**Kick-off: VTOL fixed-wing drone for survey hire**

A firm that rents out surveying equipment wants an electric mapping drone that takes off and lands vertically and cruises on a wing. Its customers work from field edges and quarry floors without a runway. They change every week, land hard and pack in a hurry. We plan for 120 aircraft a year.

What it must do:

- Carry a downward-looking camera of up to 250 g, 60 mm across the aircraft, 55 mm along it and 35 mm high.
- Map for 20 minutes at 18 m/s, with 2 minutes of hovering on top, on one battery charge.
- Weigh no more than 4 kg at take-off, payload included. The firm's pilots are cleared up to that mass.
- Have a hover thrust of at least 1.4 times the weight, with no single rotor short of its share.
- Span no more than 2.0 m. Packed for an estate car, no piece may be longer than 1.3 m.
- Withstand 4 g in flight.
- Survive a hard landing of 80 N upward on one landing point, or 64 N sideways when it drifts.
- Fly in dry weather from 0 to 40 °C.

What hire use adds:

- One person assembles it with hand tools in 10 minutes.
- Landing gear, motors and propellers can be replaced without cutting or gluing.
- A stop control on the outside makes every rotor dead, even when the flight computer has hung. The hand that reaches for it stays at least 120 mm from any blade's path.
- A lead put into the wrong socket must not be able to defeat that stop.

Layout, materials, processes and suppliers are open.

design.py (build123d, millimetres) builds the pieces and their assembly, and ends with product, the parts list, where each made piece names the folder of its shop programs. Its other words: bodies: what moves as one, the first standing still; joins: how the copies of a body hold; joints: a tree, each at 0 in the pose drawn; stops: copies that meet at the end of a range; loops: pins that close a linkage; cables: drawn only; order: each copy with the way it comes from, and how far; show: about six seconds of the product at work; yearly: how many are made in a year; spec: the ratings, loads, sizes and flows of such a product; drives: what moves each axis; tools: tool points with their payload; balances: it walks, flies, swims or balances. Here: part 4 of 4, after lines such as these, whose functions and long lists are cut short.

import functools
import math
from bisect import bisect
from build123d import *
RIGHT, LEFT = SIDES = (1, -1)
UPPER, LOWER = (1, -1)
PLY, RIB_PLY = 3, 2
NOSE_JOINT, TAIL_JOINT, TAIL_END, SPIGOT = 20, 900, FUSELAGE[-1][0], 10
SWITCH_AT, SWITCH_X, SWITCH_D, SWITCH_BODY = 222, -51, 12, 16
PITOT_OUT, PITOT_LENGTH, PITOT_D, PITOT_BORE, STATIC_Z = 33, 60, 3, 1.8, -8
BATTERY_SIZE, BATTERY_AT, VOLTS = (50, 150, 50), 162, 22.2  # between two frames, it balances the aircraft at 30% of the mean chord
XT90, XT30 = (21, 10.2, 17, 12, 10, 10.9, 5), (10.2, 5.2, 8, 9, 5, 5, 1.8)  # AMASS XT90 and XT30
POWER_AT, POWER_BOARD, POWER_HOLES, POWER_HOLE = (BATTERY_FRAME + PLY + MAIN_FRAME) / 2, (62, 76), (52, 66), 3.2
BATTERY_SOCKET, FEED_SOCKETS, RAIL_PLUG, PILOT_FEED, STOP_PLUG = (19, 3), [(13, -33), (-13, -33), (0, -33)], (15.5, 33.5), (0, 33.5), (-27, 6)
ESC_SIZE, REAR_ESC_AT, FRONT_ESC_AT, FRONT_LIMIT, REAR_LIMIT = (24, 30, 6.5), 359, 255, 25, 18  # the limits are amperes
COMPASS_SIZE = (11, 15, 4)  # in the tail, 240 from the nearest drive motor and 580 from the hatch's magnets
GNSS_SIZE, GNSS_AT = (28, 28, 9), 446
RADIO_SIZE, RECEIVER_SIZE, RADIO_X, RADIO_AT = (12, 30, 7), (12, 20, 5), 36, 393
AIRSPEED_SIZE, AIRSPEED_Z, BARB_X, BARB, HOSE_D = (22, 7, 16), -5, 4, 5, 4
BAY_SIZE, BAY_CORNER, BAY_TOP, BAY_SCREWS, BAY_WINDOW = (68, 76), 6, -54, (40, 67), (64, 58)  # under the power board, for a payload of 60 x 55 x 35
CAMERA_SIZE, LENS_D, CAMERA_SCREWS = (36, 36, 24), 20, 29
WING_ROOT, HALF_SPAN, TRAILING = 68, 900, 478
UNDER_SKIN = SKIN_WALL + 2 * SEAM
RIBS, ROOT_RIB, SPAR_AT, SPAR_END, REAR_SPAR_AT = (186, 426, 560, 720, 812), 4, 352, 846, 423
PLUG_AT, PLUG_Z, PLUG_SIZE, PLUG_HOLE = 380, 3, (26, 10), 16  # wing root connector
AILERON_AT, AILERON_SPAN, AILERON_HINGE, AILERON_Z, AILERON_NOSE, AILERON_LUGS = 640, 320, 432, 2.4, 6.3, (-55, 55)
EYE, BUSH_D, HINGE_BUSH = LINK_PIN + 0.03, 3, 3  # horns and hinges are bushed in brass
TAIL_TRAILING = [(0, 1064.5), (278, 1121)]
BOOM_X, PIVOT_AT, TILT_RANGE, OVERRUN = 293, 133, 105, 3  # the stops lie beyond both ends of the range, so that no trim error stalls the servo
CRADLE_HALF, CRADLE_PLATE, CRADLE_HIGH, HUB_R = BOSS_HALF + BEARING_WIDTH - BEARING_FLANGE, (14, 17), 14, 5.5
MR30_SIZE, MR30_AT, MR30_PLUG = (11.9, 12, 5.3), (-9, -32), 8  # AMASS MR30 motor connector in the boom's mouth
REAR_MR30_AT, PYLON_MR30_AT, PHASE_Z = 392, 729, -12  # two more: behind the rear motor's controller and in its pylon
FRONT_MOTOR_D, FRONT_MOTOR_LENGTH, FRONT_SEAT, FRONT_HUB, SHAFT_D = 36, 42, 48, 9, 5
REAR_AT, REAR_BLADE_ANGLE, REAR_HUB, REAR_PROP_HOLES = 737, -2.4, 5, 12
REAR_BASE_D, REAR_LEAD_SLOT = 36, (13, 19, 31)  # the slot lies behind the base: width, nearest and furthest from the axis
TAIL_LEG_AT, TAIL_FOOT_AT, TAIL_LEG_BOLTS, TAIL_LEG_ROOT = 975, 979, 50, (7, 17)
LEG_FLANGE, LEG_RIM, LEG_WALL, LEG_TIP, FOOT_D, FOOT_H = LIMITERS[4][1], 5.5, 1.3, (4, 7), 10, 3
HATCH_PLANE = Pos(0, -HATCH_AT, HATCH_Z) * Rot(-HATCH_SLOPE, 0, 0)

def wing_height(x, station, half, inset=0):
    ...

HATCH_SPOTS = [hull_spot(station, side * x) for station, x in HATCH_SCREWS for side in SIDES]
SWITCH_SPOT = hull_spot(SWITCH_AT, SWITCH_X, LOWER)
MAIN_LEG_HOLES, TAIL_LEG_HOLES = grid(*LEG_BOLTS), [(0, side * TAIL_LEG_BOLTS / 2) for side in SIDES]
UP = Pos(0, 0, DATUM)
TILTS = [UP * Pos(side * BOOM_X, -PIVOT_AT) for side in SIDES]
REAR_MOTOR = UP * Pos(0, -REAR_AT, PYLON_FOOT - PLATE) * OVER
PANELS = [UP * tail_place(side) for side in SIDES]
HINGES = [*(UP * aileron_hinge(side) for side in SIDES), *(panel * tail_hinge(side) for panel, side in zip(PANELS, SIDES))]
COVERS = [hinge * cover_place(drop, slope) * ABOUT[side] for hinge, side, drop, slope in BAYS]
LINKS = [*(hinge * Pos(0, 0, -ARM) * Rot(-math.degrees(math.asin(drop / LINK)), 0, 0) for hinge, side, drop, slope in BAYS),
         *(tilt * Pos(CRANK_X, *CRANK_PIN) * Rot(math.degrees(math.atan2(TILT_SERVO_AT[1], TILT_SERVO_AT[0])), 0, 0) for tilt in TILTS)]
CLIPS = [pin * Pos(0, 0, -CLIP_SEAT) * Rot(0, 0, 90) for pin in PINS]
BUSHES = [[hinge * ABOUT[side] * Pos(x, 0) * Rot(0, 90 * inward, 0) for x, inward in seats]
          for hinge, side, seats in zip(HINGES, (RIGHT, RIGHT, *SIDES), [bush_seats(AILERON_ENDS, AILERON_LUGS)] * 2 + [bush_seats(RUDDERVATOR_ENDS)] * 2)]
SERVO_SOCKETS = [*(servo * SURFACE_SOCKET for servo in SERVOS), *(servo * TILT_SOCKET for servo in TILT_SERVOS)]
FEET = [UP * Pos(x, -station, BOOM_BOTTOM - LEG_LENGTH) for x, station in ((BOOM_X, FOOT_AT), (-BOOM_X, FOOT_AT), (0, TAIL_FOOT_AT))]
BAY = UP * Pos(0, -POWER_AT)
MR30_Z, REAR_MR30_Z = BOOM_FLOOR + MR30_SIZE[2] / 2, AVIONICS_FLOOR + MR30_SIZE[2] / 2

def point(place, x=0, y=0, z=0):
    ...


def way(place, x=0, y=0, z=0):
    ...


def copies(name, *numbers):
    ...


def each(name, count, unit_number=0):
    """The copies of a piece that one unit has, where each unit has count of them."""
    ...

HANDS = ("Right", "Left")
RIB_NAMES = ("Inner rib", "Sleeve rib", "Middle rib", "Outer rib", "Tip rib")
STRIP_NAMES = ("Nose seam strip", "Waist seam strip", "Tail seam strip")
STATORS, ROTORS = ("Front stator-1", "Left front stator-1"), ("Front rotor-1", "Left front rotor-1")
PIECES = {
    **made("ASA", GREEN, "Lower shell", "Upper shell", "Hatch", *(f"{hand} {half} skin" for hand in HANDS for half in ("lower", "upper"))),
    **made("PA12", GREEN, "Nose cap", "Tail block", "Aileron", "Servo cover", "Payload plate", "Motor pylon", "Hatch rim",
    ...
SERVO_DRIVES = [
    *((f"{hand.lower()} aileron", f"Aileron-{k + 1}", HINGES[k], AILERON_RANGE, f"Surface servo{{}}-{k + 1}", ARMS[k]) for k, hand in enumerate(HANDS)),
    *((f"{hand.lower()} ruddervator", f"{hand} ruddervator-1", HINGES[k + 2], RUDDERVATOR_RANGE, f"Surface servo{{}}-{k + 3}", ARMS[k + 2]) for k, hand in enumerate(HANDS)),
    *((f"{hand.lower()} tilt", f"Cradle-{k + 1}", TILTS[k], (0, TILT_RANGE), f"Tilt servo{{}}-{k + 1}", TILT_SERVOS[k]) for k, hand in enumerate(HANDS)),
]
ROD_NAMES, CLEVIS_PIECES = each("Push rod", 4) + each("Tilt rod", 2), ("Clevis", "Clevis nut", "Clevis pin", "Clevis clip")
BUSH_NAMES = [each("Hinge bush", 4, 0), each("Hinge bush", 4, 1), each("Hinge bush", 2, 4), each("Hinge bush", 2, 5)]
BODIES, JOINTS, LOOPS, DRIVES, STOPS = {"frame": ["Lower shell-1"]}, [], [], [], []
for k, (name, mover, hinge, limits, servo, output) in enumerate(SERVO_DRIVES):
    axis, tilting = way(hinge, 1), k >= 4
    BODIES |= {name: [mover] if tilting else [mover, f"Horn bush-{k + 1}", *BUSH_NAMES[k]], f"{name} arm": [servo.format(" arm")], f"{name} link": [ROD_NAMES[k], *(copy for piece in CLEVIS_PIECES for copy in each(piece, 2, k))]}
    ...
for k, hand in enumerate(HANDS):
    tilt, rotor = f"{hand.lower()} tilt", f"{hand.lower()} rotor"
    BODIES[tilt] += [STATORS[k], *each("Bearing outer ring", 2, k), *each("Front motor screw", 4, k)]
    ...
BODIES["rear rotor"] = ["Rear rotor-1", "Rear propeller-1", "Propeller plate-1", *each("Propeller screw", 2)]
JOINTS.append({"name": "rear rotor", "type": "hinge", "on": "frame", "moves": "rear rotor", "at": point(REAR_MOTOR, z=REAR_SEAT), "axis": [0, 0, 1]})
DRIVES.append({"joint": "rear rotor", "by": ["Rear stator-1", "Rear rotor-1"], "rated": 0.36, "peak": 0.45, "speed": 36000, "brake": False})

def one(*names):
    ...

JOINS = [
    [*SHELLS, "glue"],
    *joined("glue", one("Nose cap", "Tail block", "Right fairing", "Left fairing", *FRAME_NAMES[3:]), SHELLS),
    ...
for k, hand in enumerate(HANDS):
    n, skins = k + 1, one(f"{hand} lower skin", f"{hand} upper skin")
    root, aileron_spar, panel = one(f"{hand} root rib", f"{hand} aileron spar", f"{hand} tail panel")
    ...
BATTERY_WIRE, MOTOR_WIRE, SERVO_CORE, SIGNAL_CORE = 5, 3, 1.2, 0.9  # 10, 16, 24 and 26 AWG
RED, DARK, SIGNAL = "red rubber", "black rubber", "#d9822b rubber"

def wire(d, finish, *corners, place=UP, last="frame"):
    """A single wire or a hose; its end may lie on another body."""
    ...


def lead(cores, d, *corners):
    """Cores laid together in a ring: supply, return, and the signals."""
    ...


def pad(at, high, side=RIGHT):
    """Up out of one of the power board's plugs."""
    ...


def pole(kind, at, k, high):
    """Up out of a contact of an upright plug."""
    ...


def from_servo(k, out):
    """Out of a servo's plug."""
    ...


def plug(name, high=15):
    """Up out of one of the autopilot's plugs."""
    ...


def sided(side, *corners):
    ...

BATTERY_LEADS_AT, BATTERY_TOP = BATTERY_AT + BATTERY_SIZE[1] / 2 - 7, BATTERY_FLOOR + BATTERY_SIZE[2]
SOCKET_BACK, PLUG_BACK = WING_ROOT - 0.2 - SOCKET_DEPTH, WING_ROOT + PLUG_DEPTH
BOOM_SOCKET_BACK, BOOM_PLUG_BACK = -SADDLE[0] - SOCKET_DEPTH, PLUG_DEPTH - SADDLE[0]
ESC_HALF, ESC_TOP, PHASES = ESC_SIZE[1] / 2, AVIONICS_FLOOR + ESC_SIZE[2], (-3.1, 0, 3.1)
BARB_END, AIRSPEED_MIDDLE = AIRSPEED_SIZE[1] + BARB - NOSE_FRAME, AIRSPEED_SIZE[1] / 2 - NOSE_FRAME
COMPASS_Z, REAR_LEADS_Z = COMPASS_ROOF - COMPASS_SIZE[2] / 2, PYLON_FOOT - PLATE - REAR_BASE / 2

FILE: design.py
CABLES = [
    wire(HOSE_D, "clear", (0, PITOT_OUT - PITOT_LENGTH, 0), (0, -36, 0), (BARB_X, -60, AIRSPEED_Z), (BARB_X, BARB_END, AIRSPEED_Z)),
    wire(HOSE_D, "clear", (0, -NOSE_JOINT, STATIC_Z), (0, -36, STATIC_Z), (-BARB_X, -60, AIRSPEED_Z), (-BARB_X, BARB_END, AIRSPEED_Z)),
    *lead(4, SIGNAL_CORE, *plug("airspeed", 32), (-24, -322, 32), (-35, -290, 10), (-29, -120, -4), (-27, -103, 6), (-27, -89, 6), (-24, AIRSPEED_MIDDLE, 6), (-17, AIRSPEED_MIDDLE, -2),
          (-AIRSPEED_SIZE[0] / 2, AIRSPEED_MIDDLE, -2)),
    *lead(4, SIGNAL_CORE, *plug("camera", 11), (32, -351, 11), (32, -351, -9), (35, -318, -9), (36, -POWER_AT, -9), (36, -POWER_AT, -38), (CAMERA_SIZE[0] / 2, -POWER_AT, -38)),
    *lead(10, SIGNAL_CORE, *plug("power", 28), (-7, -322, 28), (0, -290, 28), *pad(PILOT_FEED, 20)[::-1]),
    *lead(4, SIGNAL_CORE, *plug("satellites", 19.5), (0, GNSS_SIZE[1] / 2 - GNSS_AT, 19.5)),
    *lead(4, SIGNAL_CORE, *plug("compass", 12), (-29, -410, 14), (-29, -430, 14), (-17, -500, -7), (-9, -570, -7), (-3, -600, -6), (0, -660, -6), (0, -940, -6),
          (0, -950, -6), (0, -961, -8), (0, -961.5, COMPASS_Z), (0, COMPASS_SIZE[1] / 2 - TAIL_LEG_AT, COMPASS_Z)),
    *lead(4, SIGNAL_CORE, *plug("radio"), (RADIO_X - 2, -364, 15), (RADIO_X - 2, -364, -18.5), (RADIO_X - 2, RADIO_SIZE[1] / 2 - RADIO_AT, -18.5)),
    *lead(4, SIGNAL_CORE, *plug("receiver"), (2 - RADIO_X, -364, 15), (2 - RADIO_X, -364, -20), (2 - RADIO_X, RECEIVER_SIZE[1] / 2 - RADIO_AT, -20)),
    *lead(3, SIGNAL_CORE, *plug("rear motor", 10), (11, -408, 10), (11, -407, -9), (9, -390, -9), (9, -380, ESC_TOP - 3), (9, -REAR_ESC_AT - ESC_HALF, ESC_TOP - 3)),
    *lead(4, SIGNAL_CORE, *pad(STOP_PLUG, 8), (-36, -262, 8), (-36, -246, -8), (-30, -234, -16), *(UP * SWITCH_SPOT * Pos(0, 0, -SWITCH_BODY - out) for out in (6, 0))),
]
for k, finish in enumerate((RED, DARK)):
    top = pole(XT90, BATTERY_SOCKET, k, 39)
    feed = pole(XT30, FEED_SOCKETS[2], 1 - k, 23)
    CABLES += [wire(BATTERY_WIRE, finish, (top[0][0] - 8, -BATTERY_LEADS_AT, BATTERY_TOP), (top[0][0] - 8, -BATTERY_LEADS_AT, 39), *top[::-1]),
               wire(MOTOR_WIRE, finish, *feed, (feed[0][0], -347, 23), (feed[0][0], -347, ESC_TOP))]
for x in PHASES:
    CABLES += [wire(MOTOR_WIRE, DARK, (x, -REAR_ESC_AT - ESC_HALF, REAR_MR30_Z), (x, MR30_SIZE[1] - REAR_MR30_AT, REAR_MR30_Z)),
               wire(MOTOR_WIRE, DARK, (x, -REAR_MR30_AT - MR30_PLUG, REAR_MR30_Z), (x, -480, REAR_MR30_Z), (x, -540, PHASE_Z), (x, MR30_SIZE[1] - PYLON_MR30_AT, PHASE_Z)),
               wire(MOTOR_WIRE, DARK, (x, -PYLON_MR30_AT - MR30_PLUG, PHASE_Z), (x, -REAR_AT - 28.5, PHASE_Z), (x, -REAR_AT - 28.5, REAR_LEADS_Z), (x, -REAR_AT - REAR_BASE_D / 2 + 0.3, REAR_LEADS_Z))]
for k, side in enumerate(SIDES):
    hand, esc_back, boom = HANDS[k].lower(), -FRONT_ESC_AT - ESC_HALF, side * BOOM_X
    for j, finish in enumerate((RED, DARK)):
        y, x, turn, feed = -PLUG_AT + 6 - 12 * j, BOOM_X - 4.8 + 9.6 * j, -381 - 5 * j, pole(XT30, FEED_SOCKETS[k], 1 - j, 23)
        CABLES += [wire(MOTOR_WIRE, finish, *feed, *sided(side, (36 + 4 * j, -350, 23), (38 + 4 * j, y, PLUG_Z), (SOCKET_BACK, y, PLUG_Z))),
                   wire(MOTOR_WIRE, finish, *sided(side, (PLUG_BACK, y, 1.2), (200, y, 1.2), (255, turn, 0), (x, turn, -1), (x, turn + 18, -18), (x, BOOM_SOCKET_BACK, -18))),
                   wire(MOTOR_WIRE, finish, *sided(side, (x, BOOM_PLUG_BACK, -18), (x, esc_back, -18)))]
    CABLES += [
        *lead(4, SERVO_CORE, *pad(RAIL_PLUG, 14, side), *sided(side, (41, -256, 14), (41, -290, -12), (41, -345, -12), (46, -362, -12), (46, -378.4, 5), (SOCKET_BACK, -378.4, 5))),
        *lead(4, SIGNAL_CORE, *plug(f"{hand} wing"), *sided(side, (35, -381.6, 15), (43, -381.6, 5), (SOCKET_BACK, -381.6, 5))),
        *lead(5, SERVO_CORE, *sided(side, (PLUG_BACK, -378.5, 5), (200, -378.5, 5), (255, -379, 5), (BOOM_X, -379, 4), (BOOM_X, -366, -14), (BOOM_X, BOOM_SOCKET_BACK, -14))),
        *lead(2, SERVO_CORE, (boom, BOOM_PLUG_BACK, -16), (boom, esc_back, -16)),
        # The tilt servo's lead lies in a loop, and the aileron servo's in a bight: each servo is drawn out before it is unplugged
        *lead(3, SERVO_CORE, (boom - 3, BOOM_PLUG_BACK, -13), (boom - 3, -277, -13), (boom - 14, -262, -11), (boom - 14, -190, -11), (boom - 3, -190, -11), (boom - 3, -254, -11), *from_servo(k + 4, 15)[::-1]),
        *lead(3, SERVO_CORE, *sided(side, (PLUG_BACK, -383, 5), (200, -383, 5), (255, -392, 6), (310, -392, 6), (420, -383, 3), (572, -383, 3), (574, -412, 3), (588, -412, 3)), *from_servo(k, 22)[::-1]),
        *lead(3, SIGNAL_CORE, *plug(f"{hand} tail", 11), *sided(side, (33, -412, 11), (33, -432, 11), (22, -500, -9), (14, -570, -9), (3, -660, -6), (3, -979, -5)), PANELS[k] * Pos(side * 8, -989, -1),
              *from_servo(k + 2, 17)[::-1]),
    ]
    for x in PHASES:  # the loop under the pivot is the slack for the whole tilt
        pin = MR30_AT[0] + x
        CABLES += [wire(MOTOR_WIRE, DARK, (pin + 1.5, PIVOT_AT - FRONT_ESC_AT + ESC_HALF, MR30_Z), (pin, -80, MR30_Z), (pin, MR30_AT[1] - MR30_SIZE[1], MR30_Z), place=TILTS[k]),
                   wire(MOTOR_WIRE, DARK, (pin, MR30_AT[1] + MR30_PLUG, MR30_Z), (pin, -13, MR30_Z), (x - 5, -6, -45), (x, 20, -45), (x, 20, -FRONT_MOTOR_D / 2 + 0.6), place=TILTS[k], last=f"{hand} tilt")]


def put(names, direction=None, travel=30):
    return {"put": list(names), **({"from": list(direction), "travel": travel} if direction else {})}


def each_from(names, places, travel=15):
    """Screws or inserts that each go in along their own axis."""
    return [put([name], way(place, z=1), travel) for name, place in zip(names, places)]


def group(name, *steps):
    return {"group": name, "steps": list(steps)}


ABOVE, BELOW, AHEAD, BEHIND, STARBOARD, PORT = (0, 0, 1), (0, 0, -1), (0, 1, 0), (0, -1, 0), (1, 0, 0), (-1, 0, 0)


def link_steps(k):
    name, below = f"link {k + 1}", way(SERVO_DRIVES[k][2], z=-1)
    ends = [put([copy], way(LINKS[k], y=end), 10) for piece in ("Clevis nut", "Clevis") for copy, end in zip(each(piece, 2, k), (-1, 1))]
    stiffener = [put([f"Rod sleeve-{k - 3}"], way(LINKS[k], y=1), 45)] if k >= 4 else []
    return [group(name, put([ROD_NAMES[k]]), *stiffener, *ends),
            put([f"@{name}"], below, 20), put(each("Clevis pin", 2, k), way(LINKS[k], 1), 10), put(each("Clevis clip", 2, k), way(CLIPS[2 * k], y=-1), 8)]


def bush_steps(k):
    """A bush beside a lug goes in by the lug's notch."""
    return [{"put": [name], "path": [way(place, z=-HINGE_BUSH - 0.1), way(HINGES[k], y=12)]} for name, place in zip(BUSH_NAMES[k], BUSHES[k])]


def servo_steps(k):
    name, inside = f"servo {k + 1}", way(COVERS[k], z=1)
    return [group(name, put([f"Servo cover-{k + 1}"]), put(each("Servo insert", 2, k), inside, 10),
                  put([f"Surface servo-{k + 1}", f"Surface servo arm-{k + 1}"], inside, 25), put(each("Servo screw", 2, k), inside, 12),
                  put([f"Servo plug-{k + 1}"], way(SERVO_SOCKETS[k], z=1), 5)),
            put([f"@{name}"], way(COVERS[k], z=-1), 25), put(each("Cover screw", 2, k), way(COVERS[k], z=-1), 12),
            put([f"Horn bush-{k + 1}"], way(LINKS[k], 1), 6), *link_steps(k)]


def tail_steps(k):
    side, hand = SIDES[k], HANDS[k]
    return [put(each("Tail rod", 2, k), way(PANELS[k], side), 30),
            group(f"{hand} ruddervator", put(one(f"{hand} ruddervator")), *bush_steps(k + 2)),
            group(f"{hand} tail", put(one(f"{hand} tail panel")), put(each("Cover insert", 2, k + 2), way(COVERS[k + 2], z=-1), 12),
                  put([f"@{hand} ruddervator"], way(HINGES[k + 2], y=-1), 60), put([f"Tail hinge rod-{k + 1}"], way(HINGES[k + 2], -side), 230)),
            put([f"@{hand} tail"], way(PANELS[k], side), 50), *servo_steps(k + 2)]


def boom_steps(k):
    n, hand = k + 1, HANDS[k]
    rings = list(zip(each("Bearing outer ring", 2, k), each("Bearing inner ring", 2, k)))
    nacelle = group(f"{hand} nacelle", put([f"Cradle-{n}"]), put([STATORS[k], ROTORS[k]], AHEAD), put(each("Front motor screw", 4, k), BEHIND, 40))
    tilt_unit = group(f"{hand} tilt unit", put([f"Tilt frame-{n}"]), put([f"Stop pin-{n}"], PORT, 20), put([f"Servo plate-{n}"], STARBOARD), put(each("Plate screw", 2, k), STARBOARD, 15),
                      put([f"Tilt servo-{n}", f"Tilt servo arm-{n}"], ABOVE, 35), put(each("Tilt servo screw", 4, k), PORT, 25), put([f"Servo plug-{n + 4}"], BEHIND, 10),
                      nacelle, put([f"@{hand} nacelle"], AHEAD, 35), put(rings[0], STARBOARD, 10), put(rings[1], PORT, 10),
                      put([f"Pivot pin-{n}"], PORT, 40), put([f"Pivot screw-{n}"], STARBOARD, 12), *link_steps(k + 4))
    limiters = [{"put": [name], "path": [[0, 0, -LEG_FLANGE - 1], [2 * x, 0, 0]]} for name, (x, y) in zip(each("Leg limiter", 4, k), MAIN_LEG_HOLES)]
    leg_unit = group(f"{hand} leg", put([f"Leg-{n}"]), *limiters, put([f"Foot-{n}"], BELOW, 10))
    return [group(f"{hand} boom", put(one(f"{hand} boom")), *({"put": [f"{name}-{n}"], "path": [[0, 0, 1], [0, -75, 0], [0, 0, 45]]} for name in ("Speed controller", "Boom plug")),
                  {"put": [f"Motor socket-{n}"], "path": [[0, 0, 1], [0, 30, 0]]},
                  tilt_unit, put([f"@{hand} tilt unit"], AHEAD, 100), put(each("Boom screw", 4, k), ABOVE, 12), {"put": [f"Motor plug-{n}"], "path": [[0, 16, 0], [0, 0, -20]]}),
            put([f"@{hand} boom"], AHEAD, 140), put(each("Boom bolt", 4, k), BELOW, 15), leg_unit, put([f"@{hand} leg"], BELOW), put(each("Leg bolt", 4, k), BELOW, 20)]


def wing_steps(k):
    n, hand, inboard = k + 1, HANDS[k], (-SIDES[k], 0, 0)
    saddle = group(f"{hand} saddle", put([f"Hard point-{n}"]), put(each("Leg insert", 4, k) + each("Boom insert", 4, k), BELOW, 12))
    ladder = group(f"{hand} wing frame", put([f"Wing spar-{n}"]), put([f"{name}-{n}" for name in RIB_NAMES], ABOVE, 45), put([f"Rear spar-{n}"], BELOW),
                   put([f"Upper spar cap-{n}"], ABOVE, 15), put([f"Lower spar cap-{n}"], BELOW, 15), saddle, put([f"@{hand} saddle"], BELOW, 45),
                   put(one(f"{hand} root rib"), inboard), put([f"Lock insert-{n}"], BELOW, 12), put([f"Main wing sleeve-{n}", f"Rear wing sleeve-{n}"], inboard, 380),
                   put([f"Wing plug-{n}"], inboard, 25), put([f"Boom socket-{n}"], BELOW, 15), *(put(one(f"{hand} {part} edge strip"), AHEAD, 15) for part in ("inner", "outer")))
    aileron_unit = group(f"{hand} aileron unit", put(one(f"{hand} aileron spar")), put(each("Cover insert", 2, k), way(COVERS[k], z=-1), 12),
                         group(f"{hand} aileron", put([f"Aileron-{n}"]), *bush_steps(k)), put([f"@{hand} aileron"], BEHIND, 50), put([f"Aileron hinge rod-{n}"], inboard, 340))
    return [group(f"{hand} wing", put(one(f"{hand} lower skin")), ladder, put([f"@{hand} wing frame"], ABOVE, 45), aileron_unit, put([f"@{hand} aileron unit"], ABOVE, 45),
                  put(one(f"{hand} upper skin"), ABOVE, 40), *servo_steps(k), *boom_steps(k)),
            put([f"@{hand} wing"], (SIDES[k], 0, 0), 400), put([f"Lock screw-{n}"], BELOW, 20)]


ORDER = [
    put(one("Lower shell")),
    group("payload frame", put(one("Payload frame")), put(each("Payload insert", 4), BELOW, 20)),
    put(["@payload frame"], ABOVE, 80),
    put(one("Arming switch"), way(SWITCH_SPOT, z=1), 15),
    group("keel", put(one("Main frame")), *(put(one(name), AHEAD) for name in ("Power tray", "Battery frame", "Battery tray", "Nose frame", "Airspeed sensor")),
          put(one("Avionics tray"), BEHIND), put(each("Low standoff", 4) + each("High standoff", 4), ABOVE, 50), put(each("Standoff nut", 8), BELOW, 50),
          put(one("Telemetry radio", "Control receiver"), ABOVE, 50), put(one("Rear frame"), BEHIND, 160), put(one("Receiver shelf"), BEHIND), put(one("Satellite receiver"), ABOVE),
          put(one("Waist frame"), BEHIND), put(each("Longeron", 2), BEHIND, 160), put(one("Front motor frame"), BEHIND, 230),
          group("pylon", put(one("Motor pylon")), put(each("Pylon insert", 4), BELOW, 12), put(["Motor socket-4"], ABOVE, 30)), put(["@pylon"], BEHIND, 230),
          put(one("Rear motor frame"), BEHIND, 160), put(one("Tail block"), BEHIND, 40), put(each("Leg insert", 2, 4), BELOW, 12),
          *(put([f"{name}-{k + 1}"], (side, 0, 0), 15) for name in STRIP_NAMES for k, side in enumerate(SIDES))),
    put(["@keel"], ABOVE, 90),
    group("nose", put(one("Nose cap")), put(one("Pitot tube"), AHEAD, 40)),
    put(["@nose"], ABOVE, 40),
    group("deck", put(one("Hatch rim")), *each_from(each("Hatch insert", 6), HATCH_SPOTS), put(["Magnet-1"], way(HATCH_PLANE, z=1), 20), put(one("Upper shell"), ABOVE, 60)),
    put(["@deck"], ABOVE, 60),
    put(one("Main centre sleeve", "Rear centre sleeve"), STARBOARD, 150),
    put(one("Right fairing"), STARBOARD), put(one("Left fairing"), PORT), put(each("Lock limiter", 2), BELOW, 15),
    put(["Wing socket-1"], STARBOARD), put(["Wing socket-2"], PORT),
    *tail_steps(0), *tail_steps(1),
    put(one("Compass"), BELOW, 15),
    group("tail leg", put(one("Tail leg")), put(each("Leg limiter", 2, 4), BELOW, 10), put(["Foot-3"], BELOW, 10)),
    put(["@tail leg"], BELOW), put(each("Leg bolt", 2, 4), BELOW, 20),
    {"put": ["Motor plug-4"], "path": [[0, -7, 0], [0, 0, -30]]},
    group("lift unit", put(one("Motor plate")), put(one("Rear stator", "Rear rotor"), BELOW), put(each("Rear motor screw", 4), ABOVE, 15)),
    put(["@lift unit"], BELOW), put(each("Pylon screw", 4), BELOW, 40),
    {"put": ["Speed controller-3"], "path": [[0, 0, 1], [0, -8, 0], [0, 0, 80]]},
    {"put": ["Motor socket-3"], "path": [[0, 0, 1], [0, 5, 0], [0, 0, 80]]},
    {"put": ["Motor plug-3"], "path": [[0, -6, 0], [0, 0, 15], [0, 30, 0], [0, 0, 65]]},
    group("power board", put(one("Power board")), put(one("Battery socket") + each("Feed socket", 3), ABOVE, 10)),
    put(["@power board"], ABOVE, 70), put(each("Power board screw", 4), ABOVE, 70), put(each("Feed plug", 3), ABOVE, 60),
    group("autopilot", put(one("Autopilot board")), put(each("Damper", 4), ABOVE, 10)),
    {"put": ["@autopilot"], "path": [[0, 0, 22], [0, 22, 0], [0, 0, 50]]},
    put(each("Autopilot screw", 4), ABOVE, 50),
    group("payload", put(one("Payload plate")), put(one("Camera"), ABOVE), put(copies("Payload screw", 5, 6), BELOW, 20)),
    put(["@payload"], BELOW, 50), put(each("Payload screw", 4), BELOW, 20),
    put(one("Main wing tube", "Rear wing tube"), STARBOARD, 520),
    *wing_steps(0), *wing_steps(1),
    put(one("Battery"), ABOVE, 100),
    {"put": each("Strap", 2), "in_place": "threaded"},
    put(one("Battery plug"), ABOVE, 50),
    group("hatch", put(one("Hatch")), put(one("Magnet pad"), way(HATCH_PLANE, z=-1)), put(["Magnet-2"], way(HATCH_PLANE, z=-1), 15)),
    put(["@hatch"], way(HATCH_PLANE, z=1), 50), *each_from(each("Hatch screw", 6), HATCH_SPOTS),
    put(one("Rear propeller"), BELOW), put(one("Propeller plate"), BELOW), put(each("Propeller screw", 2), BELOW, 20),
    put(one("Right propeller", "Left propeller"), AHEAD), put(one("Right propeller nut", "Left propeller nut"), AHEAD, 15),
]


def flying(front, rear, tilt, yaw=0, roll=0, pitch=0):
    return {"right rotor": 360 * front, "left rotor": 360 * front, "rear rotor": 360 * rear, "right tilt": tilt + yaw, "left tilt": tilt - yaw,
            "right aileron": roll, "left aileron": -roll, "right ruddervator": pitch, "left ruddervator": pitch}


product = {
    "name": "VTOL fixed-wing drone",
    "yearly": 120,
    "pieces": PIECES,
    "bodies": BODIES,
    "joins": JOINS,
    "joints": JOINTS,
    "loops": LOOPS,
    "stops": STOPS,
    "drives": DRIVES,
    # The bay's rated load; the camera drawn is a lighter one
    "tools": [{"on": "Payload plate-1", "at": point(BAY, z=BAY_TOP), "payload_kg": 0.25}],
    # The rotors lift about 58 N against 35 N of weight; the wing stalls at about 12 m/s
    "balances": True,
    "cables": CABLES,
    "order": ORDER,
    "show": [{"move": flying(0, 0, 90), "seconds": 1},
             {"move": flying(3, 2, 90), "seconds": 1, "steady": True},
             {"move": flying(5, 3.5, 90, yaw=15), "seconds": 0.6, "steady": True},
             {"move": flying(7, 5, 90, yaw=-15), "seconds": 0.6, "steady": True},
             {"move": flying(12, 7, 0), "seconds": 1.6, "steady": True},
             {"move": flying(14, 7, 0, roll=22, pitch=-28), "seconds": 0.6, "steady": True},
             {"move": flying(16, 7, 0, roll=-22, pitch=20), "seconds": 0.6, "steady": True},
             {"move": flying(18, 7, 0), "seconds": 0.5, "steady": True}],
    "spec": {"size": [2 * HALF_SPAN, TAIL_TRAILING[1][1] + PITOT_OUT, None], "grams": 3200, "volts": VOLTS, "watts": 1580,
             # Full thrust on each rotor, a hard landing on a leg, the same with drift, and the outer wing's lift at 4 g
             "loads": [*({"on": f"Cradle-{k + 1}", "newtons": 19, "way": list(ABOVE), "at": point(tilt, y=CRADLE_PLATE[0])} for k, tilt in enumerate(TILTS)),
                       {"on": "Motor plate-1", "newtons": 22, "way": list(ABOVE), "at": point(REAR_MOTOR)},
                       {"on": "Leg-1", "newtons": 80, "way": list(ABOVE), "at": point(FEET[0])},
                       {"on": "Leg-2", "newtons": 64, "way": list(STARBOARD), "at": point(FEET[1])},
                       {"on": "Lower spar cap-1", "newtons": 30, "way": list(ABOVE), "at": point(UP, AILERON_AT, -SPAR_AT - RIB_PLY / 2, wing_height(AILERON_AT, SPAR_AT, LOWER, UNDER_SKIN))}]},
}
